Hand-over note: drive wheel for hospital transport robots

The customer builds floor-running transport robots. Hospital trusts buy them by public tender, and the bids ask for standard plugs and repair on site. Each robot needs two motorized drive wheel units, with motor and drive electronics built in; casters do the rest. Volume is 2,000 units a year. It is a premium product: uptime and safety come before price.

**Performance**
- Wheel 125 mm in diameter, carrying 250 kg.
- 3.2 km/h, 185 W at the wheel, 37 Nm peak.
- 24 V DC, at most 16 A through the plug.
- Travel measured in steps of 2 mm or finer.
- No parking brake in the unit. With power off, staff must be able to push the robot.
- Either contact of the stop button must remove torque within 10 ms, without software.

**Fit**
- At most 185 mm along the axle with plugs fitted, 150 mm high from the floor, 140 mm fore and aft, and 8 kg.
- At least 12 mm of ground clearance beside the wheel.
- The frame's underside is 111.5 mm above the floor. Four M6 screws come down through it, 100 mm apart fore and aft and 50 mm along the axle, the first row 50 mm in from the wheel's outer face. The frame runs from 41 to 115 mm in from that face, and is open for 80 mm fore and aft, midway between the screws.
- The robot's cables end in M12 plugs for I/O (12 contacts), power (L-coded) and CAN (5 contacts), and M8 plugs for USB and for a brake elsewhere on the robot. Standard L-coded supplies put 24 V on contact 1 and 0 V on contact 3.

**Use**
- Smooth indoor floors, 0 to 40 °C, hosed clean: IP66.
- 10,000 running hours without regreasing.
- A worn wheel is changed on site with hand tools, while the rest of the unit stays closed.

We turn, mill, grind and cut gears in house. Regular suppliers provide castings, forgings, extrusions, sheet metal, mouldings, rubber, springs, heat treatment, coating, motors, bearings and assembled boards.

The designer's answer:

Stations are millimetres along the axle, from the wheel unit's outer face inward.

**What the wheel must carry**

- Vertical load: 250 kg × 9.8 = 2,450 N.
- Push at peak torque: 37 Nm / 0.0625 m = 592 N.
- Speed: 3.2 km/h on a 125 mm wheel is 136 rpm. At 185 W that is 13 Nm.
- Skid: I take a side force of half the vertical load, 1,225 N at the floor.

**Design decisions**

1. **A geared motor on the wheel's axis.** A frameless brushless motor, 80 mm across and 32 long, gives 1 Nm lasting and 2.9 Nm peak at 24 V. Driving the wheel directly would take 37 / 2.9 = 12.8 times its peak torque. Even at 92 mm across, the room inside the rim, such a motor would be about 32 × 12.8 / (92/80)² = 310 mm long, against 185 allowed.

2. **Two planetary stages, 14.06:1.** The motor turns at about 1,900 rpm, so the ratio must be near 14. One stage would need a ring with 13 times the sun's teeth: with a 14-tooth sun and module 0.7, a 127 mm ring, larger than the wheel. Two equal stages with a sun of 24, planets of 21 and a ring of 66 teeth give 3.75 each. Both share one ring gear. Spur gears also let the wheel drive the motor when staff push the robot.

3. **Gearbox inside the wheel.** The hub is a deep cup, and the gearbox nose starts at station 13 within it. Starting behind the rim, at 39.5, would add 26.5 mm and make the unit 191.5 mm long. The first stage lies in a cup of the motor's front shield, so the gearbox reaches 9 mm into the motor body.

4. **Tapered roller bearings for the wheel.** Two 32906 bearings stand back to back, with load centres at stations 24 and 44. The tread's middle is at 20.85, so the front bearing carries 2,450 × 23.15 / 20 = 2.8 kN. In a skid it carries (2,450 × 23.15 + 1,225 × 62.5) / 20 = 6.7 kN, against a static rating of 24.4 kN. Thin ball bearings of the same 30 × 47 mm have a static rating of only about 4.6 kN. A spacer ground for each pair sets 0.02 mm of preload.

5. **A wheel that comes off alone.** Output flange and spindle are one 42CrMo4 piece, and the lip seal runs on the flange's 40 mm rim. Six M5 screws hold the hub on that flange, so taking it off disturbs neither seal nor bearings. At 9 kN each and a friction of 0.15 they hold 6 × 9,000 × 0.15 × 0.0155 = 125 Nm, against 37. A snap-in cap covers them, and a notch in the hub lets a screwdriver under it.

6. **Gears sized by the second stage.** Each of its three pins carries 37 / 3 / 0.01575 = 783 N, 4.6 mm from the carrier. At the 5.02 mm shank that bends the pin to about 290 MPa, before the notch at its shoulder and uneven sharing between the pins. Its fatigue strength with both has to be worked out before release. Planets and suns are case-hardened 16MnCr5. The second sun has 0.15 mm of play all round in its bush, so it centres itself between its planets.

7. **An iron bracket round the nose.** The 16 mm plate fits on the 72 mm nose, so wheel load passes straight into it. Two cheeks run back to the second row of frame screws. The wheel stands outboard of both rows; in a skid, about the plate's front edge, the rear pair holds (2,450 × 20.15 + 1,225 × 111.5) / 59 = 3,152 N, or 1,576 N a screw. The mass limit leaves room for ductile iron here and in the hub. The plate's bowed underside is 47 mm below the axis.

8. **Electronics behind the motor, sockets facing the wheel.** Sockets on the rear face would add a plug's length, at least 40 mm, to 165. Facing forward, the M12 plugs lie in the frame's opening. The housing's base is also the motor's rear end shield, which saves a piece and a seal.

9. **Travel measured at the rotor.** A ten-pole magnet ring on the shaft's end faces three Hall latches for each of two processors. That gives 30 × 14.06 = 422 counts a wheel turn, or 393 / 422 = 0.93 mm. The same ring on the wheel would give 13 mm.

10. **Two ways to lose torque.** Each stop contact opens its own switch in the transistors' gate supply through an optocoupler. Either one stops the bridge without software.

11. **Heat and current.** Six transistors press through a silicone pad on a pocket in the rear cover. Power uses contacts 1 and 3 alone; 2 and 4 connect to nothing, so a standard supply can't be shorted. A 20 A fuse protects the board. Alone, it would let the power contacts run above their 16 A and overheat, and a 16 A fuse, which can carry 20 A for many minutes, would too. So a shunt behind the fuse must measure the board's whole draw, including what it passes on to the other sockets, and the motor's processor must cut the motor's current to keep that draw within 16 A. As drawn, the only shunt measures the motor's current, so this one has yet to be added. The other sockets take up to 7 A and the board itself about 0.5 A, which leaves 8.5 A, or 204 W, for the motor. Full power takes 184 / 0.92 = 200 W at the motor's shaft, and the motor's losses come on top, so the wheel then gets less than 184 W.

12. **Short internal cables.** Three phase leads and the winding thermistor's pair pass a grommet in the base and plug into the power board, through a corner that both boards leave open. No cable crosses the turning joint.

**How the pieces are made**

- Hub and bracket: sand cast ductile iron, machined at the hub's rim and at seats, bores and holes. The castings need draft.
- Tread: TPU moulded on the finished hub.
- Output shaft, both carriers and rotor shaft: turned from heat-treated 42CrMo4. Pin holes are reamed in one set-up, so that the planets share the load.
- Ring gear: 42CrMo4, teeth broached straight through, which one tooth form for both stages allows.
- Planets and suns: hobbed, hardened, bores or journal ground. Planet pins: cold headed 100Cr6.
- Gearbox nose: turned from C45 tube. Bearing spacer: turned and ground.
- Front shield: gravity die cast A356. Base and cover: die cast A380, for their thin walls and many bosses.
- Motor body: 6063 extrusion, since its section is constant, with ribs for the tie screws.
- Centre cap: turned aluminium. Film, gasket and thermal pad: die cut. Both circuit boards: FR4, etched, placed and soldered.
- Bought: motor kit, bearings, needle cages, seals, sockets, plugs, magnet ring, keys, dowels, screws and board components.

**Order of assembly**

1. Fit light pipes, film, guide dowels and sockets to the electronics base.
2. Shrink the stator into the motor body, join it to the base, pass the leads through the base's hole, and close the slit grommet round them.
3. Lead the rotor in between centres; add wave spring and front shield; tighten four M4 × 75 screws.
4. Glue on the magnet ring. Screw the boards down, and only then solder the sockets' tails, so that they carry no strain. Plug in the leads and close the cover.
5. Build both planet stages; fit bearings, spindle, spacer and output carrier in the nose; add seal, ring gear, first stage and grease.
6. Slide the gearbox into the shield and tighten four M4 × 70 screws. Test for leaks through the port in the motor body, then plug it.
7. Add bracket, wheel and cap.

**Check against the brief**

- Length 165 of 185, height 131.3 of 150, fore and aft 125 of 140 mm: met.
- Ground clearance 62.5 − 47 = 15.5 mm, against 12: met.
- Frame screws: four M6 threads, 100 × 50 mm apart from station 50, in a face 62.5 + 49 = 111.5 mm up: met.
- Plugs: met with M12 plugs up to 18 mm across and M8 plugs up to 12 mm; thicker M8 plugs could touch the bracket's cheeks, so the customer has to give us the plugs' sizes.
- Mass: 7 kg by estimate, met if the first unit weighs that.
- Load of 250 kg: within the bearings' static rating, 24.4 kN against 6.7. Their life with preload, and the hub's web at its windows, are still to be calculated; the tread's wear is to be tested.
- Power: 1 × 14.06 × 0.92 = 12.9 Nm, or 184 W at 136 rpm, against 185. There is no margin, and the motor kit is listed at 185 W, which leaves 170 W at the wheel: missed. The motor must give 185 / 0.92 = 201 W lasting; to be tested, with speed. While the other sockets draw their full 7 A, the 16 A limit allows less. That stays open until the customer says what they draw while driving, or their limits come down.
- Peak: 2.9 × 14.06 × 0.92 = 37.5 Nm, to be tested. At full speed it would need 527 W, and the plug gives 384 W, so it is available only at lower speed.
- Travel steps of 0.93 mm, against 2: met.
- Torque off: estimated at 7 ms, to be tested.
- No parking brake: met, none is fitted.
- The 16 A limit: missed until the shunt behind the fuse is added, then to be tested.
- Pushing by hand, running at 0 to 40 °C, IP66 and 10,000 hours of gearing and grease: to be tested. IP66 needs a plug or cap on every socket.
- Wheel change: met, with a screwdriver and a 4 mm hex key.
- Other repair on site: missed for the boards, whose sockets are soldered; the whole unit is changed instead. Before release, the power board must be made to come off the sockets without unsoldering. What has to be worked out is a plug-in contact for each of the 30 tails, which are as little as 1.9 mm apart at the I/O socket and carry 16 A at the power socket. It must take up small offsets between the sockets and fit the 2.9 mm between board and cover. The model doesn't have this yet.
- Price: not costed.

A trade-off that I accept: this unit can't take a brake later. Two hazards remain open. At 16 A the power contacts run at their full rating; if they overheat beside the warm motor, the current limit must come down. And the wheel runs 1.5 mm from the bracket, where grit can lodge; if it jams in tests, rim and tread must be made narrower.

design.py (build123d, millimetres) builds the pieces and their assembly, and ends with product, the parts list, where each made piece names the folder of its shop programs. Its other words: bodies: what moves as one, the first standing still; joins: how the copies of a body hold; joints: a tree, each at 0 in the pose drawn; couples: gears, screws, belts and cables; cables: drawn only; order: each copy with the way it comes from, and how far; show: about six seconds of the product at work; stands: false if it is held, hung or bolted down; mounted: what a wall, door or bench holds; part_of: the larger machine; in_place: wound, tied or threaded where it sits; carries: the load of its use; yearly: how many are made in a year; spec: the ratings, loads, sizes and flows of such a product; drives: what moves each axis. Part 1 of 3:

FILE: design.py
"""Safety wheel drive: 125 mm wheel, two-stage planetary gearbox 14:1, brushless motor and drive electronics, no brake.

Every piece is built about Z, which runs along the wheel's axis from the wheel inward; Y is up.
A station is a distance along that axis from the wheel's outer face.
"""
import functools
import math

from build123d import *


# ---------------------------------------------------------------- fits
PRESS = 0.03  # interference of a press fit, on the diameter
SHRINK = 0.1  # the same for the stator, which stays tight to 130 C
SLIP = 0.03  # play of a pilot, taken off the shaft
MILLED_SLIP = 0.07  # the same for a milled pilot
SEAT = 0.01  # k6 seat under a motor bearing's inner ring
CONE_SEAT, CUP_SEAT = 0.02, 0.02  # m6 seat under a wheel bearing's inner ring, N7 round its outer ring
LEAD = 0.5  # lead-in chamfer
CORD, GROOVE_W, GROOVE_DEPTH = 1.5, 2.1, 1.15  # O-rings on the pilots
THIN_CORD, THIN_GROOVE_W, THIN_GROOVE_DEPTH = 1, 1.4, 0.78  # the O-ring under the nose's skirt
SEALING_WASHER, SEALING_T = {3: (3.05, 5.7), 4: (4.1, 7.2)}, 1  # under each screw that reaches inside a seal
CLEAR = {3: 3.4, 4: 4.3, 5: 5.3, 6: 6.6}  # clearance holes
COUNTERBORE = {3: 6.2, 4: 7.5, 5: 9.5, 6: 11}
PITCH = {3: 0.5, 4: 0.7, 5: 0.8, 6: 1.0}
DOWEL_D, DOWEL_L, LONG_DOWEL_L = 4, 10, 35  # each shut in between two blind holes
DOWEL_ROOM = 0.7  # under a dowel's end

# ---------------------------------------------------------------- wheel
WHEEL_D = 125
AXIS_HEIGHT = WHEEL_D / 2
WHEEL_FRONT, WHEEL_BACK = 2.2, 39.5  # stations of the rim's faces
TREAD_SHOULDER, TREAD_SIDE_FALL = 5, 1.2
RIM_D, RIM_BAND_D, RIM_LAND = 106, 110, 4  # the band keys the tread
RIM_INSIDE_D, RIM_MOUTH_D = 92, 96
RIM_STEP_AT, RIM_STEP_D, RIM_STEP = 32, 94, 0.7  # a shoulder inside the rim
RECESS_D, RECESS_LIP, RECESS_DEPTH = 88.4, 1, 1
WEB_BACK, WEB_ROOT = 6.8, 7.5
RIB_D, RIB_W, RIB_END = 67, 3, 9.5
WINDOW_R0, WINDOW_R1, WINDOW_SPAN, WINDOW_CORNER, WINDOW_DRAFT = 29.5, 42.5, 59.5, 2, 2
WINDOWS, WINDOW_START = 3, 60
WHEEL_TURN = 38
CAP_D, CAP_T, CAP_EDGE = 58, 1.3, 1
CAP_GROOVE, CAP_REACH = 2.5, 5.7  # its spigot carries an O-ring
DETENT_D, DETENT_AT, DETENT_W = 18.3, 2.7, 2  # the cap's O-ring snaps into this groove in the hub
VENT_W, VENT_DEPTH, VENT_FRONT = 3, 0.8, 5.2  # lets air and water out from behind the cap
PRY_W, PRY_DEPTH, PRY_REACH = 8, 1.5, 24  # lets a screwdriver under the cap from one window
CONE_D0, CONE_D1, HUB_SEAT, HUB_BORE_D = 58, 46, 10.5, 18
AXLE_START, AXLE_LEAD = 6, 1  # the spigot centres the wheel before its dowel enters
# Six M5 at 9 kN hold 125 Nm and 8 kN by friction, and keep the seat shut up to a tilting moment of 320 Nm.
WHEEL_CIRCLE, WHEEL_SCREW_SEAT, WHEEL_SCREW_L, WHEEL_THREAD = 31, 6.5, 10, 7.2  # under the cap
WHEEL_DOWEL, WHEEL_DOWEL_PROUD, WHEEL_DOWEL_HOLE = (WHEEL_CIRCLE / 2, 0), 3, 4.1

# ---------------------------------------------------------------- gearbox
NOSE_FRONT, GEARBOX_D = 13, 72
NOSE_RELIEF_D, NOSE_RELIEF_END = 71.5, 27  # leads the bracket on to its pilot
TIE_CIRCLE, TIE_SUNK, TIE_L = 61, 5.5, 70
MOTOR_BEARING = (12, 28, 8, 17.1)  # 6001: bore, outside, width, over the inner ring
FLANGE_D, SEAL_D, SEAL_W = 40, 50, 5  # the lip seal runs on the rim of the wheel's flange
FLANGE_FACE_D, FLANGE_LEAD = 38.8, 1.5  # leads the lip on
# Two tapered roller bearings 32906 stand back to back, their load centres 20 apart. The front one carries 2.8 kN
SPINDLE_D, CUP_OUTSIDE, CONE_W, CUP_W, CONTACT_ANGLE = 30, 47, 12, 9, 12
RACE_D, CONE_BACK_D, CONE_FRONT_D = 44, 37, 34
CUP_RIB_D, CUP_RIB_W, CUP_RELIEF_D = 43, 2, 47.5  # both outer rings stop on one rib in the nose
BEARING_1 = 21
CUP_RIB = BEARING_1 + CONE_W
BEARING_2 = CUP_RIB + CUP_RIB_W
PRELOAD_T = 1  # the spacer behind the rear bearing, ground to suit for 0.02 of preload
MODULE, SUN_TEETH, PLANET_TEETH, RING_TEETH, PLANETS = 0.7, 24, 21, 66, 3  # leaves 4.4 of rim between the ring's teeth and its tie holes
PRESSURE_ANGLE, BACKLASH = 20, 0.05
STAGE_RATIO = 1 + RING_TEETH / SUN_TEETH
PLANET_RATIO = -RING_TEETH / PLANET_TEETH
ORBIT = MODULE * (SUN_TEETH + PLANET_TEETH) / 2
CARRIER_D, CARRIER_T = 43, 6
CARRIER_CIRCLE, CARRIER_SUNK, CARRIER_HEAD_ROOM, CARRIER_SCREW_L, CARRIER_THREAD = 20, 3, 10, 12, 10.5  # three M5 into the spindle's end
DRIVE_CIRCLE, DRIVE_DOWEL_D, DRIVE_DOWEL_PROUD = 18, 5, 3.5  # three of them centre and drive the output carrier
PLANET_W, PLANET_BORE, PLANET_PLAY = 8, 9.01, 0.2  # needle cage K 6x9x8
SHIM_D, SHIM_T = 12, 0.5
PIN_D, PIN_HEAD_D, PIN_HEAD_T = 6, 9, 0.8
PIN_HOLE, PIN_PRESS, PIN_SHANK_L = 5, 0.02, 5.8  # the pin is pressed in up to its shoulder
PIN_FREE = 2 * SHIM_T + PLANET_W + PLANET_PLAY
PIN_L = PIN_SHANK_L + PIN_FREE
STAGE_PITCH = 16.5
CARRIER_2 = BEARING_2 + CONE_W + PRELOAD_T  # station of the output carrier's front face
CARRIER_1 = CARRIER_2 + STAGE_PITCH
RING_FRONT = CARRIER_2 + CARRIER_T
RING_BACK = CARRIER_1 + STAGE_PITCH
SKIRT_D, SKIRT_L, NOSE_ROOM_D = 69, 5, 50
SPIGOT_GROOVE, RING_GROOVE = 55.8, 61
DOWEL_ANGLES = (45, 225)
BUSH_BORE, BUSH_D, BUSH_L, BUSH_PROUD = 5, 8, 5, 0.25
SUN_FLOAT = 0.15  # all round in the bush, so that the second sun centres itself between its planets
SUN_2 = RING_FRONT + SHIM_T
JOURNAL_L, SHANK_D, SHANK_L = 4.5, 14, 4.8
SUN_ROOM_D, SUN_ROOM = 19.5, 1  # keeps the first carrier clear of the rotor's end
THRUST_BORE, THRUST_D, THRUST_T, THRUST_SUNK = 28, 40, 1, 0.8  # shim in the shield, chosen to leave the first carrier 0.5 of float
SUN_1, SUN_1_W, SUN_BORE = CARRIER_1 + CARRIER_T + SHIM_T, 9, 8
SUN_KEY_W, SUN_KEY_L, SUN_KEY_SUNK, SUN_KEYWAY_TO = 2, 8, 1.2, 5  # DIN 6885, 2 x 2

# ---------------------------------------------------------------- bracket
BRACKET_FRONT, PLATE_T, BRACKET_L = 41, 16, 67
BRACKET_W, BRACKET_TOP, BRACKET_BOTTOM = 119.6, 49, 47
BRACKET_BOW, BRACKET_BLEND, BRACKET_EDGE = 83, 15, 5
CHEEK_GAP, CHEEK_CORNER = 85, 4
CHEEK_KNEE, CHEEK_SLOPE, CHEEK_BLEND = 22, 40, 30  # height at which the slope would meet the cheek's end
SAND_DRAFT = 1
RELIEF_D = 101  # room for the motor's ribs
PAD_HOLES = [(x, station) for x in (-50, 50) for station in (50, 100)]  # M6, to the vehicle's chassis
PAD_THREAD = 12
MOUNT_CIRCLE, MOUNT_SUNK, MOUNT_L, MOUNT_THREAD = 86, 6.5, 20, 15
MOUNT_DOWEL = (42.5, 0)

# ---------------------------------------------------------------- motor
SHIELD_FRONT = BRACKET_FRONT + PLATE_T
FLANGE_FRONT, BODY_FRONT, FACE = 67, 72, 135
BODY_D, BODY_FLANK_D = 90, 87
BODY_RIB_CIRCLE, BODY_RIB_ANGLE, BODY_RIB_D, BODY_RIB_BLEND = 89, 26, 8, 2
MOTOR_TIE_L = 75
CUP_D, MOUNT_BOSS_D, DOWEL_BOSS_D, CUP_BLEND, DIE_DRAFT = 80, 12, 9, 2, 2
SHIELD_PILOT_END, SHIELD_GROOVE, SHIELD_BACK, SHIELD_BOSS_D = 79, 74.5, 88, 36
LIP_D, LIP_T = 22, 2  # behind each motor bearing
SPRING_H = 1  # wave spring as fitted
BEARING_3 = RING_BACK + LIP_T + SPRING_H
SHIELD_END = BEARING_3 + MOTOR_BEARING[2]
STATOR_D, STATOR_BORE, STATOR_L, STATOR_AT = 80, 46, 32, 95
SLOTS, TOOTH_W, SHOE_T, SLOT_MOUTH, BACK_IRON = 12, 6, 1.5, 2, 4.5
COIL_R0, COIL_R1, COIL_BUILD, FORMER_T = 26, 33.8, 3, 2
POLES, AIR_GAP, MAGNET_T, MAGNET_SPAN = 10, 0.5, 3, 30
ROTOR_SEAT_D, ROTOR_COLLAR_D, ROTOR_COLLAR_L, ROTOR_NECK_D = 16, 20, 2.5, 15
BODY_BORE_D = 78  # behind the stator's shoulder
BEARING_4 = 128
ENCODER_D, ENCODER_BORE, ENCODER_T, ENCODER_AT = 20, 8, 2, 137
# The Hall latches have one angle to the winding in every unit: a key clocks the rotor's poles, a flat the encoder's, and a pin the stator's.
YOKE_KEY_W, YOKE_KEY_L, YOKE_KEY_AT, YOKE_KEY_SUNK, YOKE_KEYWAY_TO = 5, 16, 111, 3, 10.3  # DIN 6885, 5 x 5
ENCODER_FLAT = 3.2
STATOR_PIN_D, STATOR_PIN_L, STATOR_PIN_AT, STATOR_PIN_SUNK, STATOR_GROOVE = 3, 6, 111, 0.2, 1.6  # under the label
CENTRE_HOLE_D, CENTRE_HOLE_ANGLE = 3, 60  # the rotor is ground, and led into the stator, between centres
TEST_PLUG_AT, TEST_PLUG_D, TEST_PLUG_L, TEST_PLUG_SUNK = 83, 5, 4, 0.2  # in the far flank; it shuts the port for the leak test
LABEL_AT, LABEL_L, LABEL_SPAN, LABEL_T = 106, 27, 76, 0.3

# ---------------------------------------------------------------- electronics housing
BOX_W, BOX_TOP, BOX_BOTTOM, BOX_BOW = 94.6, 68.4, 45.3, 140
BOX_CUT_X, BOX_CUT_Y, BOX_CORNER, BOX_FOOT = 10.5, 13, 7, 10.5
BASE_H, WALL, CAST_FILLET = 12, 3, 0.8
REBATE_W, REBATE_DEPTH = 2.6, 0.6  # the seam; inside it, cover and base meet metal to metal
GASKET_W, GASKET_FREE = 2, 0.8  # lies in the rebate, squeezed by a quarter
SEAM_GROWTH = BASE_H * math.tan(math.radians(DIE_DRAFT))
COVER_AT = FACE + BASE_H
COVER_H, COVER_WALL, COVER_EDGE = 8, 2.5, 2
BULGE_H, BULGE_W, BULGE_SIDE_R, BULGE_MID, BULGE_TOP, BULGE_BOTTOM = 10, 88, 62, 4, 46, 39
BULGE_SLOPE, BULGE_CORNER, BULGE_EDGE = 12, 10, 2.5
SINK_W, SINK_H, SINK_Y, SINK_CORNER, SINK_DRAFT = 28, 20, 7, 4, 5  # its floor cools the transistors
BRAKE_CIRCLE, BRAKE_BOSS_D, BRAKE_BOSS_H, BRAKE_THREAD = 66, 8, 9.5, 5
COVER_SCREWS = [(side * x, y) for x, y in ((14, 63.8), (42.5, 28.5), (39.5, -32)) for side in (-1, 1)]
COVER_BOSS_D, LUG_BLEND, COVER_SUNK, COVER_SCREW_L, COVER_THREAD = 8, 1.5, 4.2, 10, 6
BASE_PILOT_L, BASE_PILOT_WALL, BASE_GROOVE, BASE_BOSS_D = 5.5, 3.5, 1.3, 35
TIE_LUG_W, TIE_LUG_CORNER, TIE_LUG_REACH, TIE_THREAD = 9.6, 2.5, 7, 8
BOARD_SCREWS = [(-25, 19), (25, 19), (25, -19), (0, -31)]
GUIDES, GUIDE_D, GUIDE_PROUD, GUIDE_PLAY, GUIDE_LUG_W = [(-39, 0), (39, 0)], 3, 5, 0.1, 7.6  # two dowels lead the boards on to the sockets' tails
POST_D, POST_H, BOARD_SCREW_L = 7, 6.4, 14
PORT_SCREWS, PORT_SCREW_L, PORT_THREAD = [(-15, 52), (15, 52)], 6, 6  # hold the power board against the plugs' push
GROMMET_AT, GROMMET_HOLE, GROMMET_BORE, GROMMET_D, GROMMET_LIP = (-21.5, -16.5), 14, 10, 16, 1.5  # the motor's plugs pass the hole
FILM_T, FILM_MARGIN, FILM_GAP, FILM_OPEN = 0.25, CAST_FILLET, 0.6, 36
LAMP_X, LAMP_Y, LAMP_W, LAMP_H = 15, 66.6, 2.6, 1.2  # two status lamps, in notches in the film's upper edge
LED_X, LED_Y, LED_H = 21.2, 61.6, 0.8  # their diodes, under the power board
PIPE_D, PIPE_HOLE, PIPE_L, PIPE_SUNK = 2, 2.05, 12, 0.7  # a light pipe runs aslant from each diode to its lamp

# Sockets: thread with its flat, flange, barrel, contact carrier. M12 to IEC 61076-2-101 and -111, M8 to IEC 61076-2-104.
M12 = dict(thread=12, flat=5.5, flange=17, barrel=13.4, mouth=11, carrier=8.2, bore=9.6, nut=15, ring=13)
M8 = dict(thread=8, flat=3.6, flange=12.8, barrel=9.2, mouth=7.6, carrier=5.4, bore=6.2, nut=11, ring=9)
SOCKET_FLANGE_T, SOCKET_PROUD, SOCKET_THREAD_L, SOCKET_CORD = 1.4, 9, 7, 1
SOCKET_EDGE, SOCKET_BLEND = 1, 0.6
SOCKET_PLAY, SOCKET_HOLE_CORNER = 0.1, 2  # each shell is keyed in a hole with a flat
SOCKET_NUT_T, NUT_SLOT_W, NUT_SLOT_DEPTH = 3, 2, 1  # round nuts, driven by a tube key of their own diameter
PORT_PITCH, PORT_Y, SMALL_PORT_X, SMALL_PORT_Y = 30, 56.2, 36.3, 38.2


def polar(r, angle):
    return r * math.cos(math.radians(angle)), r * math.sin(math.radians(angle))


def circle_of(d, count, start=0):
    return [polar(d / 2, start + 360 * k / count) for k in range(count)]


M8_CONTACTS = [(-1.7, -0.5), (-1.075, 1.45), (1.7, -0.5), (1.075, 1.45)]  # IEC 61076-2-104, four ways; the pattern is its own key
# Each port: its size, its place, its contacts in the order of their numbers, and their diameter.
PORTS = {
    "IO": (M12, (PORT_PITCH, PORT_Y), [polar(3, 15)] + [polar(3, 75 + 37.5 * k) for k in range(8)] + circle_of(2.4, 3, 45), 0.6),
    "Power": (M12, (0, PORT_Y), [polar(3.2, a) for a in (160, 230, 310, 20, 90)], 1.5),
    "CAN": (M12, (-PORT_PITCH, PORT_Y), circle_of(5, 4) + [(0, 0)], 1.0),
    "USB": (M8, (SMALL_PORT_X, SMALL_PORT_Y), M8_CONTACTS, 1.0),
    "Brake": (M8, (-SMALL_PORT_X, SMALL_PORT_Y), M8_CONTACTS, 1.0),
}
CONTACT_SUNK, TAIL_PROUD, TAIL_PLAY, INSERT_PLAY, INSERT_GAP = 3, 0.8, 0.3, 0.1, 0.5
MOUTH_FLOOR, COLLAR_T, COLLAR_FLAT, INSERT_GRIP = -1, 0.6, 0.2, 2  # a collar with a flat hands the plug's push and twist to the shell
INSERT_CORD, INSERT_GROOVE, INSERT_GROOVE_W, INSERT_GROOVE_DEPTH = 0.8, 2.5, 1.2, 0.57  # seals each insert in its shell

# ---------------------------------------------------------------- boards
BOARD_T, BOARD_HOLE, SPACER_L = 1.6, 3.2, 5
CONTROL_AT = FACE + POST_H
POWER_AT = CONTROL_AT + BOARD_T + SPACER_L
POWER_TOP = POWER_AT + BOARD_T
BAY_X, BAY_Y = 15, -11  # both boards leave one corner open for the motor's leads
CONTROL_SIDE = [(34.5, 29), (26, 29), (26, 46)]
CONTROL_EDGE = [(-34.5, -26), (-33, -36), (BAY_X, -36), (BAY_X, BAY_Y), (34.5, BAY_Y), *CONTROL_SIDE, *[(-x, y) for x, y in CONTROL_SIDE[::-1]]]
CONTROL_SCREWS = [(-x, y) for x, y in BOARD_SCREWS]  # the control board lies face down
POWER_SIDE = [(43, 23), (36.5, 23), (36.5, 33.5), (43, 33.5), (43, 53), (34, 64), (19.3, 64), (19.3, 57.5), (9, 57.5), (9, 64)]
POWER_EDGE = [(-43, BAY_Y), (-BAY_X, BAY_Y), (-BAY_X, -37), (33, -37), (34, -26.5), (43, -26.5), *POWER_SIDE, *[(-x, y) for x, y in POWER_SIDE[::-1]]]
BOARD_CORNER = 1
HALL_CIRCLE = 15
FET_W, FET_L, FET_H = 5, 6, 1
FETS = [(x, SINK_Y + y) for y in (4.5, -4.5) for x in (-8, 0, 8)]  # high sides, then low sides
PAD_W, PAD_H, PAD_CORNER, PAD_FREE = 25, 18, 2, 2
STACK_AT, STACK_ROWS, STACK_PITCH, STACK_SOCKET_H, STACK_PIN = (0, 34), 19, 2, 2.8, 0.5  # the connector between the boards
PLUG_TURN = -90  # both plugs look toward the bay
# Phase header MR30PW-M: its middle pin, the body's size, the mouth's distance from the pins, and its two fixing legs.
PHASE_AT, PHASE_PITCH, PHASE_PIN_D, PHASE_HOLE = (8, -16), 3.5, 1.6, 1.9
PHASE_HEADER, PHASE_MOUTH, PHASE_GRIP, PHASE_WIRE = (11.5, 9, 5.2), 13.2, 9, 2.2
PHASE_LEG_SPAN, PHASE_LEG_AT, PHASE_LEG_D, PHASE_LEG_HOLE = 13, 10, 0.7, 1
PHASE_PINS = [(PHASE_AT[0], PHASE_AT[1] + k * PHASE_PITCH) for k in (-1, 0, 1)]
PHASE_LEGS = [(PHASE_AT[0] - PHASE_LEG_AT, PHASE_AT[1] + side * PHASE_LEG_SPAN / 2) for side in (-1, 1)]
THERMISTOR_AT, THERMISTOR_HEADER, THERMISTOR_GRIP, THERMISTOR_WIRE = (-9, -28), (6, 5, 4.2), 2.5, 1.2

MOTOR_TIES = [polar(BODY_RIB_CIRCLE / 2, a) for a in (BODY_RIB_ANGLE, 180 - BODY_RIB_ANGLE, 180 + BODY_RIB_ANGLE, -BODY_RIB_ANGLE)]
GEARBOX_TIES = circle_of(TIE_CIRCLE, 4)
GEARBOX_DOWELS = [polar(TIE_CIRCLE / 2, a) for a in DOWEL_ANGLES]
MOUNT_SCREWS = circle_of(MOUNT_CIRCLE, 4, 45)
PLANET_PINS = circle_of(2 * ORBIT, PLANETS)
WHEEL_SCREWS = circle_of(WHEEL_CIRCLE, 6, 30)
CARRIER_DOWELS, CARRIER_SCREWS = circle_of(DRIVE_CIRCLE, PLANETS), circle_of(CARRIER_CIRCLE, PLANETS, 180 / PLANETS)
BRAKE_HOLES = circle_of(BRAKE_CIRCLE, 3, 90)
UP = (Align.CENTER, Align.CENTER, Align.MIN)


# ================================================================ sketches and features
def chamfered(points):
    """A contour whose points may carry a third number: the chamfer at that corner."""
    out = []
    for k, (a, b, *size) in enumerate(points):
        if not size:
            out.append((a, b))
            continue
        for c, d, *_ in (points[k - 1], points[(k + 1) % len(points)]):
            share = size[0] / math.hypot(c - a, d - b)
            out.append((a + (c - a) * share, b + (d - b) * share))
    return out


def half_section(points, origin=0):
    """The half section of a turned piece, from (diameter, station[, chamfer]) corners."""
    with BuildSketch(Plane.XZ) as section:
        with BuildLine():
            Polyline(*chamfered([(d / 2, z - origin, *c) for d, z, *c in points]), close=True)
        make_face()
    return section.sketch


def o_ring_groove(d, at, width=GROOVE_W, depth=GROOVE_DEPTH):
    """Corners of a groove in a pilot, with rising stations."""
    return [(d, at), (d - 2 * depth, at), (d - 2 * depth, at + width), (d, at + width)]


def drilled(d, depth, tap=None, thread=0):
    """A blind hole along +Z with the drill's point; tapped, it has the major diameter over the thread."""
    mouth = [(tap, 0), (tap, thread), (d, thread)] if tap else [(d, 0)]
    with BuildPart() as hole:
        revolve(half_section([(0, 0), *mouth, (d, depth), (0, depth + d / 2 / math.tan(math.radians(70)))]), Axis.Z)
    return hole.part


def tapped(size, thread):
    return drilled(size - PITCH[size], thread + 2 * PITCH[size], size, thread)


def flatted(d, flat, corner=0):
    """A circle with a flat on +X."""
    with BuildSketch() as outline:
        Circle(d / 2)
        with Locations((flat, 0)):
            Rectangle(d, d, align=(Align.MIN, Align.CENTER), mode=Mode.SUBTRACT)
        if corner:
            fillet(outline.vertices().group_by(Axis.X)[-1], corner)
    return outline.sketch


def keyseat(width, start, end, floor):
    """A keyseat with round ends on +X, from one level to another."""
    with BuildPart() as seat:
        with BuildSketch(Plane.YZ.offset(floor)):
            with Locations((0, (start + end) / 2)):
                SlotOverall(end - start, width, rotation=90)
        extrude(amount=width)
    return seat.part


def tooth_half_angle(teeth, r, backlash):
    involute = lambda a: math.tan(a) - a
    pitch_r, alpha = MODULE * teeth / 2, math.radians(PRESSURE_ANGLE)
    base_r = pitch_r * math.cos(alpha)
    return math.degrees((math.pi * MODULE / 2 - backlash) / (2 * pitch_r) + involute(alpha) - involute(math.acos(min(base_r / r, 1))))


def tooth_flank(teeth, addendum=1, dedendum=1.25, backlash=BACKLASH):
    """(radius, half angle) up one involute flank, from the root to the tip."""
    pitch_r = MODULE * teeth / 2
    root_r, tip_r = pitch_r - dedendum * MODULE, pitch_r + addendum * MODULE
    start_r = max(root_r, pitch_r * math.cos(math.radians(PRESSURE_ANGLE)))
    radii = [root_r] * (start_r > root_r) + [start_r, (start_r + tip_r) / 2, tip_r]
    return [(r, tooth_half_angle(teeth, r, backlash)) for r in radii]


def gear_sketch(teeth, flank):
    """A spur gear with a tooth on +X."""
    step = 360 / teeth
    with BuildSketch() as gear:
        with BuildLine():
            for k in range(teeth):
                rise, fall = ([polar(r, k * step + side * a) for r, a in flank] for side in (-1, 1))
                for side in (rise, fall):
                    ThreePointArc(*side[-3:])
                    if len(side) > 3:
                        Line(*side[:2])
                ThreePointArc(rise[-1], polar(flank[-1][0], k * step), fall[-1])
                ThreePointArc(fall[0], polar(flank[0][0], (k + 0.5) * step), polar(flank[0][0], (k + 1) * step - flank[0][1]))
        make_face()
    return gear.sketch


def tip_d(teeth):
    return MODULE * (teeth + 2)


RING_FLANK = tooth_flank(RING_TEETH, addendum=1.25, dedendum=0.9, backlash=-BACKLASH)  # the ring's gaps


def corners_near(sketch, *spots):
    return [sketch.vertices().sort_by_distance((x, y, 0))[0] for x, y in spots]


def both_sides(points):
    return [(side * x, y) for x, y in points for side in (-1, 1)]


@functools.cache
def body_outline(grow=0):
    """The motor body's section: round, with thinner flanks between its four ribs."""
    with BuildSketch() as outline:
        Circle(BODY_D / 2 + grow)
        Rectangle(2 * BODY_D, 2 * MOTOR_TIES[0][1], mode=Mode.SUBTRACT)
        Circle(BODY_FLANK_D / 2 + grow)
        with Locations(*MOTOR_TIES):
            Circle(BODY_RIB_D / 2 + grow)
        fillet([v for v in outline.vertices() if abs(v.Y) > 1 and math.hypot(v.X, v.Y) < BODY_D / 2 + grow + 0.01], BODY_RIB_BLEND - grow)
    return outline.sketch


@functools.cache
def box_outline(grow=0):
    """The electronics housing at its face: upper corners cut off, bottom bowed."""
    half = BOX_W / 2
    foot = (half, BOX_BOW - BOX_BOTTOM - math.sqrt(BOX_BOW**2 - half**2))
    shoulder, crown = (half, BOX_TOP - BOX_CUT_Y), (half - BOX_CUT_X, BOX_TOP)
    with BuildSketch() as outline:
        with BuildLine():
            Polyline(foot, shoulder, crown, *[(-x, y) for x, y in (crown, shoulder, foot)])
            ThreePointArc((-half, foot[1]), (0, -BOX_BOTTOM), foot)
        make_face()
        fillet(corners_near(outline, *both_sides([shoulder, crown])), BOX_CORNER)
        fillet(corners_near(outline, *both_sides([foot])), BOX_FOOT)
        if grow:
            offset(amount=grow)
    return outline.sketch


@functools.cache
def box_room():
    """The inside of the housing at the seam, with a lug at each cover screw."""
    with BuildSketch() as room:
        add(box_outline(SEAM_GROWTH - WALL - 0.2 - LUG_BLEND))
        for x, y in COVER_SCREWS:
            outward = 90 if y > PORT_Y else (90 - math.copysign(90, x) if y > 0 else 270 + math.copysign(50, x))
            with Locations(Location((x, y), outward) * Pos(COVER_BOSS_D / 2, 0)):
                SlotCenterToCenter(COVER_BOSS_D, COVER_BOSS_D + 2 * LUG_BLEND, mode=Mode.SUBTRACT)
        offset(amount=LUG_BLEND)
    return room.sketch


@functools.cache
def bulge_outline(grow=0):
    """The foot of the raised pad on the cover: bowed sides between a level top and bottom."""
    shift = BULGE_SIDE_R - BULGE_W / 2
    with BuildSketch() as outline:
        with Locations((0, (BULGE_TOP - BULGE_BOTTOM) / 2)):
            Rectangle(2 * BULGE_W, BULGE_TOP + BULGE_BOTTOM + 2 * grow)
        for side in (-1, 1):
            with Locations(Location((side * shift, BULGE_MID), 90)):
                Circle(BULGE_SIDE_R + grow, mode=Mode.INTERSECT)
        fillet(outline.vertices(), BULGE_CORNER + grow)
    return outline.sketch


def drafted_block(outline, start, end, draft, radius=0):
    """An outline drawn from one level to another with draft, and rounded at its far end."""
    with BuildPart() as upright:
        extrude(outline, abs(end - start), dir=(0, 0, 1), taper=draft)
        if radius:
            fillet(upright.faces().sort_by(Axis.Z)[-1].edges(), radius)
        if end < start:
            mirror(about=Plane.XY, mode=Mode.REPLACE)
    with BuildPart() as block:
        with Locations((0, 0, start)):
            add(upright.part)
    return block.part


def board_outline(edge):
    with BuildSketch() as outline:
        with BuildLine():
            Polyline(*edge, close=True)
        make_face()
        fillet(outline.vertices(), BOARD_CORNER)
    return outline.sketch


# ================================================================ wheel
RIM = [(RIM_D, WHEEL_FRONT), (RIM_D, WHEEL_FRONT + RIM_LAND), (RIM_BAND_D, WHEEL_FRONT + 2 * RIM_LAND), (RIM_BAND_D, WHEEL_BACK - 2 * RIM_LAND),
       (RIM_D, WHEEL_BACK - RIM_LAND), (RIM_D, WHEEL_BACK)]
HUB_FACE = [(CAP_D + 0.6, CAP_T), (RECESS_D - 2 * RECESS_DEPTH, RECESS_LIP + RECESS_DEPTH), (RECESS_D, RECESS_LIP)]
HUB_BACK = [(RIM_MOUTH_D, WHEEL_BACK), (RIM_STEP_D + 2 * RIM_STEP, RIM_STEP_AT + RIM_STEP), (RIM_STEP_D, RIM_STEP_AT), (RIM_INSIDE_D, WEB_BACK, 2), (RIB_D + RIB_W + 1, WEB_BACK),
            (RIB_D + RIB_W - 0.5, RIB_END), (RIB_D - RIB_W + 0.5, RIB_END), (RIB_D - RIB_W - 0.5, WEB_ROOT), (CONE_D0, WEB_ROOT), (CONE_D1, HUB_SEAT)]
HUB_BORE = [(HUB_BORE_D, HUB_SEAT, LEAD), (HUB_BORE_D, DETENT_AT + DETENT_W), (DETENT_D, DETENT_AT + DETENT_W), (DETENT_D, DETENT_AT), (HUB_BORE_D, DETENT_AT), (HUB_BORE_D, CAP_T, LEAD)]
VENT_FROM, VENT_TO = -HUB_BORE_D / 2, -FLANGE_D / 2 - VENT_W / 2


def hub_windows():
    """The three windows, which widen toward the back."""
    with BuildSketch(Plane.XY.offset(CAP_T - 1)) as window:
        Circle(WINDOW_R1)
        Circle(WINDOW_R0, mode=Mode.SUBTRACT)
        Polygon((0, 0), polar(WHEEL_D, -WINDOW_SPAN / 2), polar(WHEEL_D, WINDOW_SPAN / 2), align=None, mode=Mode.INTERSECT)
        fillet(window.vertices(), WINDOW_CORNER)
    with BuildPart() as one:
        extrude(window.sketch, RIB_END + 1, taper=-WINDOW_DRAFT)
    with BuildPart() as windows:
        with PolarLocations(0, WINDOWS, WINDOW_START):
            add(one.part)
    return windows.part


def make_hub():
    with BuildPart() as hub:
        revolve(half_section(HUB_FACE + RIM + HUB_BACK + HUB_BORE), Axis.Z)
        add(hub_windows(), mode=Mode.SUBTRACT)
        with Locations(*WHEEL_SCREWS):
            Cylinder(CLEAR[5] / 2, HUB_SEAT, align=UP, mode=Mode.SUBTRACT)
            Cylinder(COUNTERBORE[5] / 2, WHEEL_SCREW_SEAT, align=UP, mode=Mode.SUBTRACT)
        with Locations((*WHEEL_DOWEL, HUB_SEAT)):
            add(drilled(WHEEL_DOWEL_HOLE, WHEEL_DOWEL_PROUD + DOWEL_ROOM), rotation=(180, 0, 0), mode=Mode.SUBTRACT)
        with Locations((VENT_FROM, 0, VENT_FRONT)):
            Cylinder(VENT_W / 2, HUB_SEAT, align=UP, mode=Mode.SUBTRACT)
        with BuildSketch(Plane.XY.offset(HUB_SEAT - VENT_DEPTH)):
            with Locations(((VENT_FROM + VENT_TO) / 2, 0)):
                SlotCenterToCenter(VENT_FROM - VENT_TO, VENT_W)
        extrude(amount=VENT_DEPTH, mode=Mode.SUBTRACT)
        with BuildSketch():
            with Locations((-PRY_REACH - PRY_W, 0)):
                SlotOverall(2 * PRY_W, PRY_W)
        extrude(amount=CAP_T + PRY_DEPTH, mode=Mode.SUBTRACT)
    return hub.part


def make_tread():
    with BuildPart() as tread:
        with BuildSketch(Plane.XZ) as section:
            with BuildLine():
                Polyline(*[(d / 2, z) for d, z in RIM], (WHEEL_D / 2, WHEEL_BACK), (WHEEL_D / 2, WHEEL_FRONT + TREAD_SIDE_FALL), close=True)
            make_face()
            fillet(section.vertices().group_by(Axis.X)[-1], TREAD_SHOULDER)
        revolve(axis=Axis.Z)
    return tread.part


CAP_SPIGOT = HUB_BORE_D - 2 * SLIP
CAP = [(0, 0), (CAP_D, 0, CAP_EDGE), (CAP_D, CAP_T), (CAP_SPIGOT, CAP_T), *o_ring_groove(CAP_SPIGOT, CAP_GROOVE), (CAP_SPIGOT, CAP_REACH, 0.3), (0, CAP_REACH)]


def make_centre_cap():
    with BuildPart() as cap:
        revolve(half_section(CAP), Axis.Z)
    return cap.part


def ring_section(bore, d, length, inner=0.3, outer=0.3):
    return [(bore, 0, inner), (d, 0, outer), (d, length, outer), (bore, length, inner)]


BEARING_SPACER = [(SPINDLE_D + 0.1, 0, 0.3), (CONE_BACK_D, 0, 0.3), (CONE_BACK_D, PRELOAD_T), (SPINDLE_D + 0.1, PRELOAD_T)]


def make_bearing_spacer():
    with BuildPart() as spacer:
        revolve(half_section(BEARING_SPACER), Axis.Z)
    return spacer.part


# ================================================================ gearbox
BUSH_AT = RING_FRONT + BUSH_PROUD - BUSH_L
OUTPUT_SHAFT = [(0, AXLE_START), (HUB_BORE_D - 2 * SLIP, AXLE_START, AXLE_LEAD), (HUB_BORE_D - 2 * SLIP, HUB_SEAT), (FLANGE_FACE_D, HUB_SEAT), (FLANGE_D, HUB_SEAT + FLANGE_LEAD),
                (FLANGE_D, BEARING_1, 0.3), (SPINDLE_D + CONE_SEAT, BEARING_1), (SPINDLE_D + CONE_SEAT, CARRIER_2, LEAD), (0, CARRIER_2)]
FLANGE_DOWEL_HOLE, SPINDLE_DOWEL_HOLE = (DOWEL_L - proud + DOWEL_ROOM for proud in (WHEEL_DOWEL_PROUD, DRIVE_DOWEL_PROUD))


def make_output_shaft():
    """The wheel's flange and its spindle, in one piece."""
    with BuildPart() as shaft:
        revolve(half_section(OUTPUT_SHAFT, AXLE_START), Axis.Z)
        with Locations((0, 0, HUB_SEAT - AXLE_START)):
            with Locations(*WHEEL_SCREWS):
                add(tapped(5, WHEEL_THREAD), mode=Mode.SUBTRACT)
            with Locations(WHEEL_DOWEL):
                add(drilled(DOWEL_D, FLANGE_DOWEL_HOLE), mode=Mode.SUBTRACT)
        with Locations((0, 0, CARRIER_2 - AXLE_START)):
            with Locations(*CARRIER_SCREWS):
                add(tapped(5, CARRIER_THREAD), rotation=(180, 0, 0), mode=Mode.SUBTRACT)
            with Locations(*CARRIER_DOWELS):
                add(drilled(DRIVE_DOWEL_D, SPINDLE_DOWEL_HOLE), rotation=(180, 0, 0), mode=Mode.SUBTRACT)
    return shaft.part


OUTPUT_CARRIER = [(0, CARRIER_2), (CARRIER_D, CARRIER_2, LEAD), (CARRIER_D, RING_FRONT, LEAD), (BUSH_D, RING_FRONT, 0.3), (BUSH_D, BUSH_AT), (0, BUSH_AT)]


def make_output_carrier():
    """Screwed to the spindle's end, it also holds the wheel bearings at their preload."""
    with BuildPart() as carrier:
        revolve(half_section(OUTPUT_CARRIER, CARRIER_2), Axis.Z)
        for spots, d in ((PLANET_PINS, PIN_HOLE), (CARRIER_SCREWS, CLEAR[5])):
            with Locations(*spots):
                Cylinder(d / 2, CARRIER_T, align=UP, mode=Mode.SUBTRACT)
        with Locations(*[(x, y, CARRIER_T - CARRIER_SUNK) for x, y in CARRIER_SCREWS]):
            Cylinder(CARRIER_HEAD_ROOM / 2, CARRIER_SUNK, align=UP, mode=Mode.SUBTRACT)
        with Locations(*CARRIER_DOWELS):
            add(drilled(DRIVE_DOWEL_D, DRIVE_DOWEL_PROUD + DOWEL_ROOM), mode=Mode.SUBTRACT)
    return carrier.part


CUP_BORE, SEAL_STOP = CUP_OUTSIDE - CUP_SEAT, NOSE_FRONT + SEAL_W
NOSE = [(SEAL_D, NOSE_FRONT, LEAD), (NOSE_RELIEF_D, NOSE_FRONT, 1), (NOSE_RELIEF_D, NOSE_RELIEF_END), (GEARBOX_D - SLIP, NOSE_RELIEF_END + 1),
        (GEARBOX_D - SLIP, RING_FRONT + SKIRT_L - 0.2, 0.3), (SKIRT_D, RING_FRONT + SKIRT_L - 0.2, LEAD),
        (SKIRT_D, RING_FRONT), (NOSE_ROOM_D, RING_FRONT, LEAD), (NOSE_ROOM_D, BEARING_2 + CUP_W + LEAD), (CUP_BORE, BEARING_2 + CUP_W + LEAD, LEAD), (CUP_BORE, BEARING_2),
        (CUP_RIB_D, BEARING_2), (CUP_RIB_D, CUP_RIB), (CUP_BORE, CUP_RIB), (CUP_BORE, CUP_RIB - CUP_W), (CUP_RELIEF_D, CUP_RIB - CUP_W - 1), (CUP_RELIEF_D, SEAL_STOP), (SEAL_D, SEAL_STOP)]
LONG_DOWEL_AT = (RING_FRONT + RING_BACK - LONG_DOWEL_L) / 2
DOWEL_HOLE, LONG_DOWEL_HOLE = DOWEL_L / 2 + 1, RING_FRONT - LONG_DOWEL_AT + 1


def make_gearbox_nose():
    with BuildPart() as nose:
        revolve(half_section(NOSE, NOSE_FRONT), Axis.Z)
        with Locations(*GEARBOX_TIES):
            Cylinder(CLEAR[4] / 2, RING_FRONT - NOSE_FRONT, align=UP, mode=Mode.SUBTRACT)
            Cylinder(COUNTERBORE[4] / 2, TIE_SUNK, align=UP, mode=Mode.SUBTRACT)
        with Locations(*[(x, y, RING_FRONT - NOSE_FRONT) for x, y in GEARBOX_DOWELS]):
            add(drilled(DOWEL_D, LONG_DOWEL_HOLE), rotation=(180, 0, 0), mode=Mode.SUBTRACT)
    return nose.part


RING_BORE = 2 * RING_FLANK[0][0]
RING_BLANK = [(RING_BORE, RING_FRONT, LEAD), (SKIRT_D - SLIP, RING_FRONT, LEAD), *o_ring_groove(SKIRT_D - SLIP, SPIGOT_GROOVE, THIN_GROOVE_W, THIN_GROOVE_DEPTH),
              (SKIRT_D - SLIP, RING_FRONT + SKIRT_L), (GEARBOX_D - SLIP, RING_FRONT + SKIRT_L), *o_ring_groove(GEARBOX_D - SLIP, RING_GROOVE),
              (GEARBOX_D - SLIP, RING_BACK, 0.8), (RING_BORE, RING_BACK, LEAD)]


def make_ring_gear():
    """One ring for both stages."""
    with BuildPart() as ring:
        revolve(half_section(RING_BLANK, RING_FRONT), Axis.Z)
        extrude(gear_sketch(RING_TEETH, RING_FLANK), RING_BACK - RING_FRONT, dir=(0, 0, 1), mode=Mode.SUBTRACT)
        for spots, d in ((GEARBOX_TIES, CLEAR[4]), (GEARBOX_DOWELS, DOWEL_D)):
            with Locations(*spots):
                Cylinder(d / 2, RING_BACK - RING_FRONT, align=UP, mode=Mode.SUBTRACT)
    return ring.part


PLANET_BLANK = ring_section(PLANET_BORE, tip_d(PLANET_TEETH), PLANET_W)
SUN_1_BLANK = ring_section(SUN_BORE, tip_d(SUN_TEETH), SUN_1_W)
SUN_2_W = CARRIER_1 - SUN_2
JOURNAL_D = BUSH_BORE - 2 * SUN_FLOAT
SUN_2_BLANK = [(0, -JOURNAL_L), (JOURNAL_D, -JOURNAL_L, LEAD), (JOURNAL_D, 0), (tip_d(SUN_TEETH), 0, 0.3), (tip_d(SUN_TEETH), SUN_2_W, 0.3),
               (SHANK_D + 2 * PRESS, SUN_2_W), (SHANK_D + 2 * PRESS, SUN_2_W + SHANK_L, LEAD), (0, SUN_2_W + SHANK_L)]


def tooth_gaps(teeth, width):
    with BuildPart() as gaps:
        Cylinder(tip_d(teeth), width, align=UP)
        extrude(gear_sketch(teeth, tooth_flank(teeth)), width, dir=(0, 0, 1), mode=Mode.SUBTRACT)
    return gaps.part


def make_planet():
    with BuildPart() as planet:
        revolve(half_section(PLANET_BLANK), Axis.Z)
        add(tooth_gaps(PLANET_TEETH, PLANET_W), mode=Mode.SUBTRACT)
    return planet.part


def make_first_sun():
    with BuildPart() as sun:
        revolve(half_section(SUN_1_BLANK), Axis.Z)
        add(tooth_gaps(SUN_TEETH, SUN_1_W), mode=Mode.SUBTRACT)
        with BuildSketch():
            Rectangle(SUN_KEYWAY_TO, SUN_KEY_W, align=(Align.MIN, Align.CENTER))
        extrude(amount=SUN_1_W, mode=Mode.SUBTRACT)
    return sun.part


def make_second_sun():
    """Its knurled shank is pressed into the first carrier; its journal floats in the output carrier's bush."""
    with BuildPart() as sun:
        revolve(half_section(SUN_2_BLANK), Axis.Z)
        add(tooth_gaps(SUN_TEETH, SUN_2_W), mode=Mode.SUBTRACT)
    return sun.part


FIRST_CARRIER = [(SHANK_D, 0, LEAD), (CARRIER_D, 0, LEAD), (CARRIER_D, CARRIER_T, LEAD), (SUN_ROOM_D, CARRIER_T), (SUN_ROOM_D, CARRIER_T - SUN_ROOM), (SHANK_D, CARRIER_T - SUN_ROOM)]


def make_first_carrier():
    with BuildPart() as carrier:
        revolve(half_section(FIRST_CARRIER), Axis.Z)
        with Locations(*PLANET_PINS):
            Cylinder(PIN_HOLE / 2, CARRIER_T, align=UP, mode=Mode.SUBTRACT)
    return carrier.part


PLANET_PIN = [(0, 0), (PIN_HOLE + PIN_PRESS, 0, 0.4), (PIN_HOLE + PIN_PRESS, PIN_SHANK_L), (PIN_D, PIN_SHANK_L), (PIN_D, PIN_L), (PIN_HEAD_D, PIN_L), (PIN_HEAD_D, PIN_L + PIN_HEAD_T, 0.3),
              (0, PIN_L + PIN_HEAD_T)]


def make_planet_pin():
    with BuildPart() as pin:
        revolve(half_section(PLANET_PIN), Axis.Z)
    return pin.part


# ================================================================ bracket
def bracket_blank(top=BRACKET_TOP):
    """Plate and cheeks, without holes."""
    rise = BRACKET_BOW - BRACKET_BOTTOM
    foot = (BRACKET_W / 2, rise - math.sqrt(BRACKET_BOW**2 - (BRACKET_W / 2) ** 2))
    over = top + BRACKET_EDGE
    with BuildSketch() as front:
        with BuildLine():
            Polyline(foot, (foot[0], over), (-foot[0], over), (-foot[0], foot[1]))
            ThreePointArc((-foot[0], foot[1]), (0, -BRACKET_BOTTOM), foot)
        make_face()
        fillet(corners_near(front, *both_sides([foot])), BRACKET_BLEND)
    slope_end = CHEEK_KNEE - (BRACKET_L - PLATE_T) * math.tan(math.radians(CHEEK_SLOPE))
    with BuildSketch(Plane.YZ) as side:
        with BuildLine():
            Polyline((top, 0), (top, BRACKET_L), (CHEEK_KNEE, BRACKET_L), (slope_end, PLATE_T), (-BRACKET_BOW, PLATE_T), (-BRACKET_BOW, 0), close=True)
        make_face()
        fillet(corners_near(side, (CHEEK_KNEE, BRACKET_L)), CHEEK_BLEND)
    with BuildPart() as gap:
        with BuildSketch(Plane.XZ) as plan:
            widen = BRACKET_L * math.tan(math.radians(SAND_DRAFT))
            Polygon((-CHEEK_GAP / 2, PLATE_T), (CHEEK_GAP / 2, PLATE_T), (CHEEK_GAP / 2 + widen, PLATE_T + BRACKET_L), (-CHEEK_GAP / 2 - widen, PLATE_T + BRACKET_L), align=None)
            fillet(plan.vertices().group_by(Axis.Y)[0], CHEEK_CORNER)
        extrude(amount=BRACKET_W, both=True)
    with BuildPart() as blank:
        extrude(front.sketch, BRACKET_L, dir=(0, 0, 1), taper=SAND_DRAFT)
        fillet([e for e in blank.faces().sort_by(Axis.Z)[0].edges() if e.center().Y < over - 1], BRACKET_EDGE)
        extrude(side.sketch, BRACKET_W, both=True, mode=Mode.INTERSECT)
        add(gap.part, mode=Mode.SUBTRACT)
        with Locations((0, 0, PLATE_T)):
            Cone(RELIEF_D / 2, RELIEF_D / 2 + widen, BRACKET_L, align=UP, mode=Mode.SUBTRACT)
    return blank.part


def make_bracket():
    with BuildPart() as bracket:
        add(bracket_blank())
        revolve(half_section([(0, 0), (GEARBOX_D, 0), (GEARBOX_D, PLATE_T - 0.8), (GEARBOX_D + 1.6, PLATE_T), (0, PLATE_T)]), Axis.Z, mode=Mode.SUBTRACT)
        with Locations(*MOUNT_SCREWS):
            Cylinder(CLEAR[6] / 2, PLATE_T, align=UP, mode=Mode.SUBTRACT)
            Cylinder(COUNTERBORE[6] / 2, MOUNT_SUNK, align=UP, mode=Mode.SUBTRACT)
        with Locations((*MOUNT_DOWEL, PLATE_T)):
            add(drilled(DOWEL_D, DOWEL_HOLE), rotation=(180, 0, 0), mode=Mode.SUBTRACT)
        with Locations(*[(x, BRACKET_TOP, station - BRACKET_FRONT) for x, station in PAD_HOLES]):
            add(tapped(6, PAD_THREAD), rotation=(90, 0, 0), mode=Mode.SUBTRACT)
    return bracket.part


# ================================================================ motor
SHIELD_INSIDE = [(0, SHIELD_FRONT), (GEARBOX_D + 2, SHIELD_FRONT), (GEARBOX_D, SHIELD_FRONT + 1.5), (GEARBOX_D, RING_BACK),
                 (THRUST_D + 0.2, RING_BACK), (THRUST_D + 0.2, RING_BACK + THRUST_SUNK), (LIP_D, RING_BACK + THRUST_SUNK), (LIP_D, RING_BACK + LIP_T),
                 (MOTOR_BEARING[1], RING_BACK + LIP_T), (MOTOR_BEARING[1], SHIELD_END - LEAD), (MOTOR_BEARING[1] + 2 * LEAD, SHIELD_END), (0, SHIELD_END)]

SHIELD_REAR = [(0, BODY_FRONT), (STATOR_D - SLIP, BODY_FRONT), *o_ring_groove(STATOR_D - SLIP, SHIELD_GROOVE), (STATOR_D - SLIP, SHIELD_PILOT_END),
               (STATOR_D - 2, SHIELD_PILOT_END + 2), (STATOR_D - 2, SHIELD_BACK, LEAD), (SHIELD_BOSS_D, SHIELD_BACK), (SHIELD_BOSS_D, SHIELD_END, LEAD), (0, SHIELD_END)]


def shield_front(stock=0):
    """Flange, cup and bosses, which keep their cast skin."""
    height = BODY_FRONT - SHIELD_FRONT
    with BuildSketch() as cup:
        for spots, d in (([(0, 0)], CUP_D), (MOUNT_SCREWS, MOUNT_BOSS_D), ([MOUNT_DOWEL], DOWEL_BOSS_D)):
            with Locations(*[Location((x, y), math.degrees(math.atan2(-y, -x))) for x, y in spots]):
                Circle(d / 2 + height * math.tan(math.radians(DIE_DRAFT)))
        fillet(cup.vertices(), CUP_BLEND)
    with BuildPart() as front:
        add(drafted_block(body_outline(), height, FLANGE_FRONT - SHIELD_FRONT, DIE_DRAFT))
        add(drafted_block(cup.sketch, height, -stock, DIE_DRAFT))
    return front.part


def make_front_shield():
    """The motor's front end shield, whose cup takes the gearbox."""
    with BuildPart() as shield:
        add(shield_front())
        revolve(half_section(SHIELD_REAR, SHIELD_FRONT), Axis.Z)
        revolve(half_section(SHIELD_INSIDE, SHIELD_FRONT), Axis.Z, mode=Mode.SUBTRACT)
        with Locations(*MOTOR_TIES):
            Cylinder(CLEAR[4] / 2, BODY_FRONT - SHIELD_FRONT, align=UP, mode=Mode.SUBTRACT)
        with Locations(*MOUNT_SCREWS):
            Cylinder(3, MOUNT_THREAD, align=UP, mode=Mode.SUBTRACT)
        with Locations(MOUNT_DOWEL):
            add(drilled(DOWEL_D, DOWEL_HOLE), mode=Mode.SUBTRACT)
        with Locations((0, 0, RING_BACK - SHIELD_FRONT)):
            with Locations(*GEARBOX_TIES):
                Cylinder(2, SHIELD_BACK - RING_BACK, align=UP, mode=Mode.SUBTRACT)
            with Locations(*GEARBOX_DOWELS):
                add(drilled(DOWEL_D, LONG_DOWEL_HOLE), mode=Mode.SUBTRACT)
    return shield.part


BODY_INSIDE = [(0, BODY_FRONT), (STATOR_D + 1.2, BODY_FRONT), (STATOR_D, BODY_FRONT + 1.5), (STATOR_D, STATOR_AT + STATOR_L), (BODY_BORE_D, STATOR_AT + STATOR_L),
               (BODY_BORE_D, FACE - 1.5), (BODY_BORE_D + 1.2, FACE), (0, FACE)]


def make_motor_body():
    with BuildPart() as body:
        extrude(body_outline(), FACE - BODY_FRONT, dir=(0, 0, 1))
        revolve(half_section(BODY_INSIDE, BODY_FRONT), Axis.Z, mode=Mode.SUBTRACT)
        with Locations(*MOTOR_TIES):
            Cylinder(CLEAR[4] / 2, FACE - BODY_FRONT, align=UP, mode=Mode.SUBTRACT)
        with Locations((0, 0, STATOR_PIN_AT - BODY_FRONT)):
            Cylinder(STATOR_PIN_D / 2, BODY_D, rotation=(90, 0, 0), align=UP, mode=Mode.SUBTRACT)
        with Locations((0, 0, TEST_PLUG_AT - BODY_FRONT)):
            Cylinder(TEST_PLUG_D / 2, BODY_D, rotation=(0, -90, 0), align=UP, mode=Mode.SUBTRACT)
    return body.part


SUN_1_END, STATOR_END, BEARING_4_END = SUN_1 + SUN_1_W, STATOR_AT + STATOR_L, BEARING_4 + MOTOR_BEARING[2]
MOTOR_SEAT_D, ROTOR_END = MOTOR_BEARING[0] + SEAT, ENCODER_AT + ENCODER_T
CENTRE_HOLE_L = CENTRE_HOLE_D / 2 / math.tan(math.radians(CENTRE_HOLE_ANGLE / 2))
ROTOR_SHAFT = [(CENTRE_HOLE_D, SUN_1), (SUN_BORE + 0.02, SUN_1, LEAD), (SUN_BORE + 0.02, SUN_1_END), (MOTOR_SEAT_D, SUN_1_END, 0.3), (MOTOR_SEAT_D, SHIELD_END),
               (ROTOR_NECK_D, SHIELD_END), (ROTOR_NECK_D, STATOR_AT - ROTOR_COLLAR_L), (ROTOR_COLLAR_D, STATOR_AT - ROTOR_COLLAR_L, LEAD), (ROTOR_COLLAR_D, STATOR_AT),
               (ROTOR_SEAT_D + PRESS, STATOR_AT), (ROTOR_SEAT_D + PRESS, BEARING_4, LEAD), (MOTOR_SEAT_D, BEARING_4), (MOTOR_SEAT_D, ENCODER_AT, LEAD),
               (ENCODER_BORE - 0.06, ENCODER_AT), (ENCODER_BORE - 0.06, ROTOR_END, 0.3), (CENTRE_HOLE_D, ROTOR_END), (0, ROTOR_END - CENTRE_HOLE_L), (0, SUN_1 + CENTRE_HOLE_L)]
SUN_KEY_END = SUN_KEY_L + 0.3


def make_rotor_shaft():
    with BuildPart() as shaft:
        revolve(half_section(ROTOR_SHAFT, SUN_1), Axis.Z)
        add(keyseat(SUN_KEY_W, -SUN_KEY_W, SUN_KEY_END, SUN_BORE / 2 - SUN_KEY_SUNK), mode=Mode.SUBTRACT)
        add(keyseat(YOKE_KEY_W, YOKE_KEY_AT - SUN_1, YOKE_KEY_AT + YOKE_KEY_L - SUN_1, ROTOR_SEAT_D / 2 - YOKE_KEY_SUNK), mode=Mode.SUBTRACT)
        with Locations((ENCODER_FLAT, 0, ENCODER_AT - SUN_1)):
            Box(ENCODER_BORE, ENCODER_BORE, ENCODER_T, align=(Align.MIN, Align.CENTER, Align.MIN), mode=Mode.SUBTRACT)
    return shaft.part


def stator_sketch():
    with BuildSketch() as sheet:
        Circle(STATOR_BORE / 2 + SHOE_T)
        with PolarLocations(STATOR_BORE / 2, SLOTS, 180 / SLOTS):
            Rectangle(4 * SHOE_T, SLOT_MOUTH, mode=Mode.SUBTRACT)
        with PolarLocations((STATOR_BORE + STATOR_D - BACK_IRON) / 4, SLOTS):
            Rectangle((STATOR_D - BACK_IRON - STATOR_BORE) / 2, TOOTH_W)
        Circle(STATOR_BORE / 2, mode=Mode.SUBTRACT)
    return sheet.sketch


def make_stator_core():
    with BuildPart() as core:
        revolve(half_section(ring_section(STATOR_D - 2 * BACK_IRON, STATOR_D + SHRINK, STATOR_L, 0.01, LEAD)), Axis.Z)
        extrude(stator_sketch(), STATOR_L)
        with Locations((0, -STATOR_D / 2)):
            Box(STATOR_PIN_D + 0.1, 2 * STATOR_GROOVE, STATOR_L, align=UP, mode=Mode.SUBTRACT)
    return core.part


def make_coil_former():
    """The insulator on each end of the core."""
    with BuildPart() as former:
        with BuildSketch():
            Circle(STATOR_D / 2 - BACK_IRON + 1.5)
            Circle(STATOR_D / 2 - BACK_IRON - 1, mode=Mode.SUBTRACT)
            add(stator_sketch())
            Circle(STATOR_D / 2 - BACK_IRON + 1.5, mode=Mode.INTERSECT)
        extrude(amount=FORMER_T)
    return former.part


def make_coil():
    """One tooth's coil, about the stator's axis."""
    with BuildPart() as coil:
        with BuildSketch(Plane.YZ.offset(COIL_R0)):
            with Locations((0, STATOR_L / 2)):
                RectangleRounded(TOOTH_W + 2 * COIL_BUILD, STATOR_L + 2 * (FORMER_T + COIL_BUILD), COIL_BUILD + 1)
                Rectangle(TOOTH_W, STATOR_L + 2 * FORMER_T, mode=Mode.SUBTRACT)
        extrude(amount=COIL_R1 - COIL_R0)
    return coil.part


ROTOR_D = STATOR_BORE - 2 * AIR_GAP


def make_rotor_yoke():
    with BuildPart() as yoke:
        revolve(half_section(ring_section(ROTOR_SEAT_D, ROTOR_D - 2 * MAGNET_T, STATOR_L, LEAD)), Axis.Z)
        Box(YOKE_KEYWAY_TO, YOKE_KEY_W, STATOR_L, align=(Align.MIN, Align.CENTER, Align.MIN), mode=Mode.SUBTRACT)
    return yoke.part


def make_rotor_magnet():
    with BuildPart() as magnet:
        revolve(half_section(ring_section(ROTOR_D - 2 * MAGNET_T, ROTOR_D, STATOR_L, 0.1)), Axis.Z, MAGNET_SPAN)
    return magnet.part


def make_encoder_magnet():
    with BuildPart() as magnet:
        with BuildSketch():
            Circle(ENCODER_D / 2)
            add(flatted(ENCODER_BORE, ENCODER_FLAT + SLIP), mode=Mode.SUBTRACT)
        extrude(amount=ENCODER_T)
    return magnet.part


def make_rating_label():
    with BuildPart() as label:
        with BuildSketch():
            Circle(BODY_D / 2 + LABEL_T)
            Circle(BODY_D / 2, mode=Mode.SUBTRACT)
            Polygon((0, 0), polar(BODY_D, 270 - LABEL_SPAN / 2), polar(BODY_D, 270 + LABEL_SPAN / 2), align=None, mode=Mode.INTERSECT)
        extrude(amount=LABEL_L)
        fillet([e for e in label.edges() if e.length < 2 * LABEL_T], 2)
    return label.part


# ================================================================ electronics housing
BASE_PILOT_BORE = BODY_BORE_D - 2 * BASE_PILOT_WALL
BASE_SEAT_D, BASE_PILOT_D = MOTOR_BEARING[1], BODY_BORE_D - MILLED_SLIP  # H7: the rear bearing slides in, and the wave spring holds it on the lip
BASE_BORE = [(0, BEARING_4), (BASE_SEAT_D + 2 * LEAD, BEARING_4), (BASE_SEAT_D, BEARING_4 + LEAD), (BASE_SEAT_D, BEARING_4_END), (LIP_D, BEARING_4_END),
             (LIP_D, FACE + WALL), (0, FACE + WALL)]
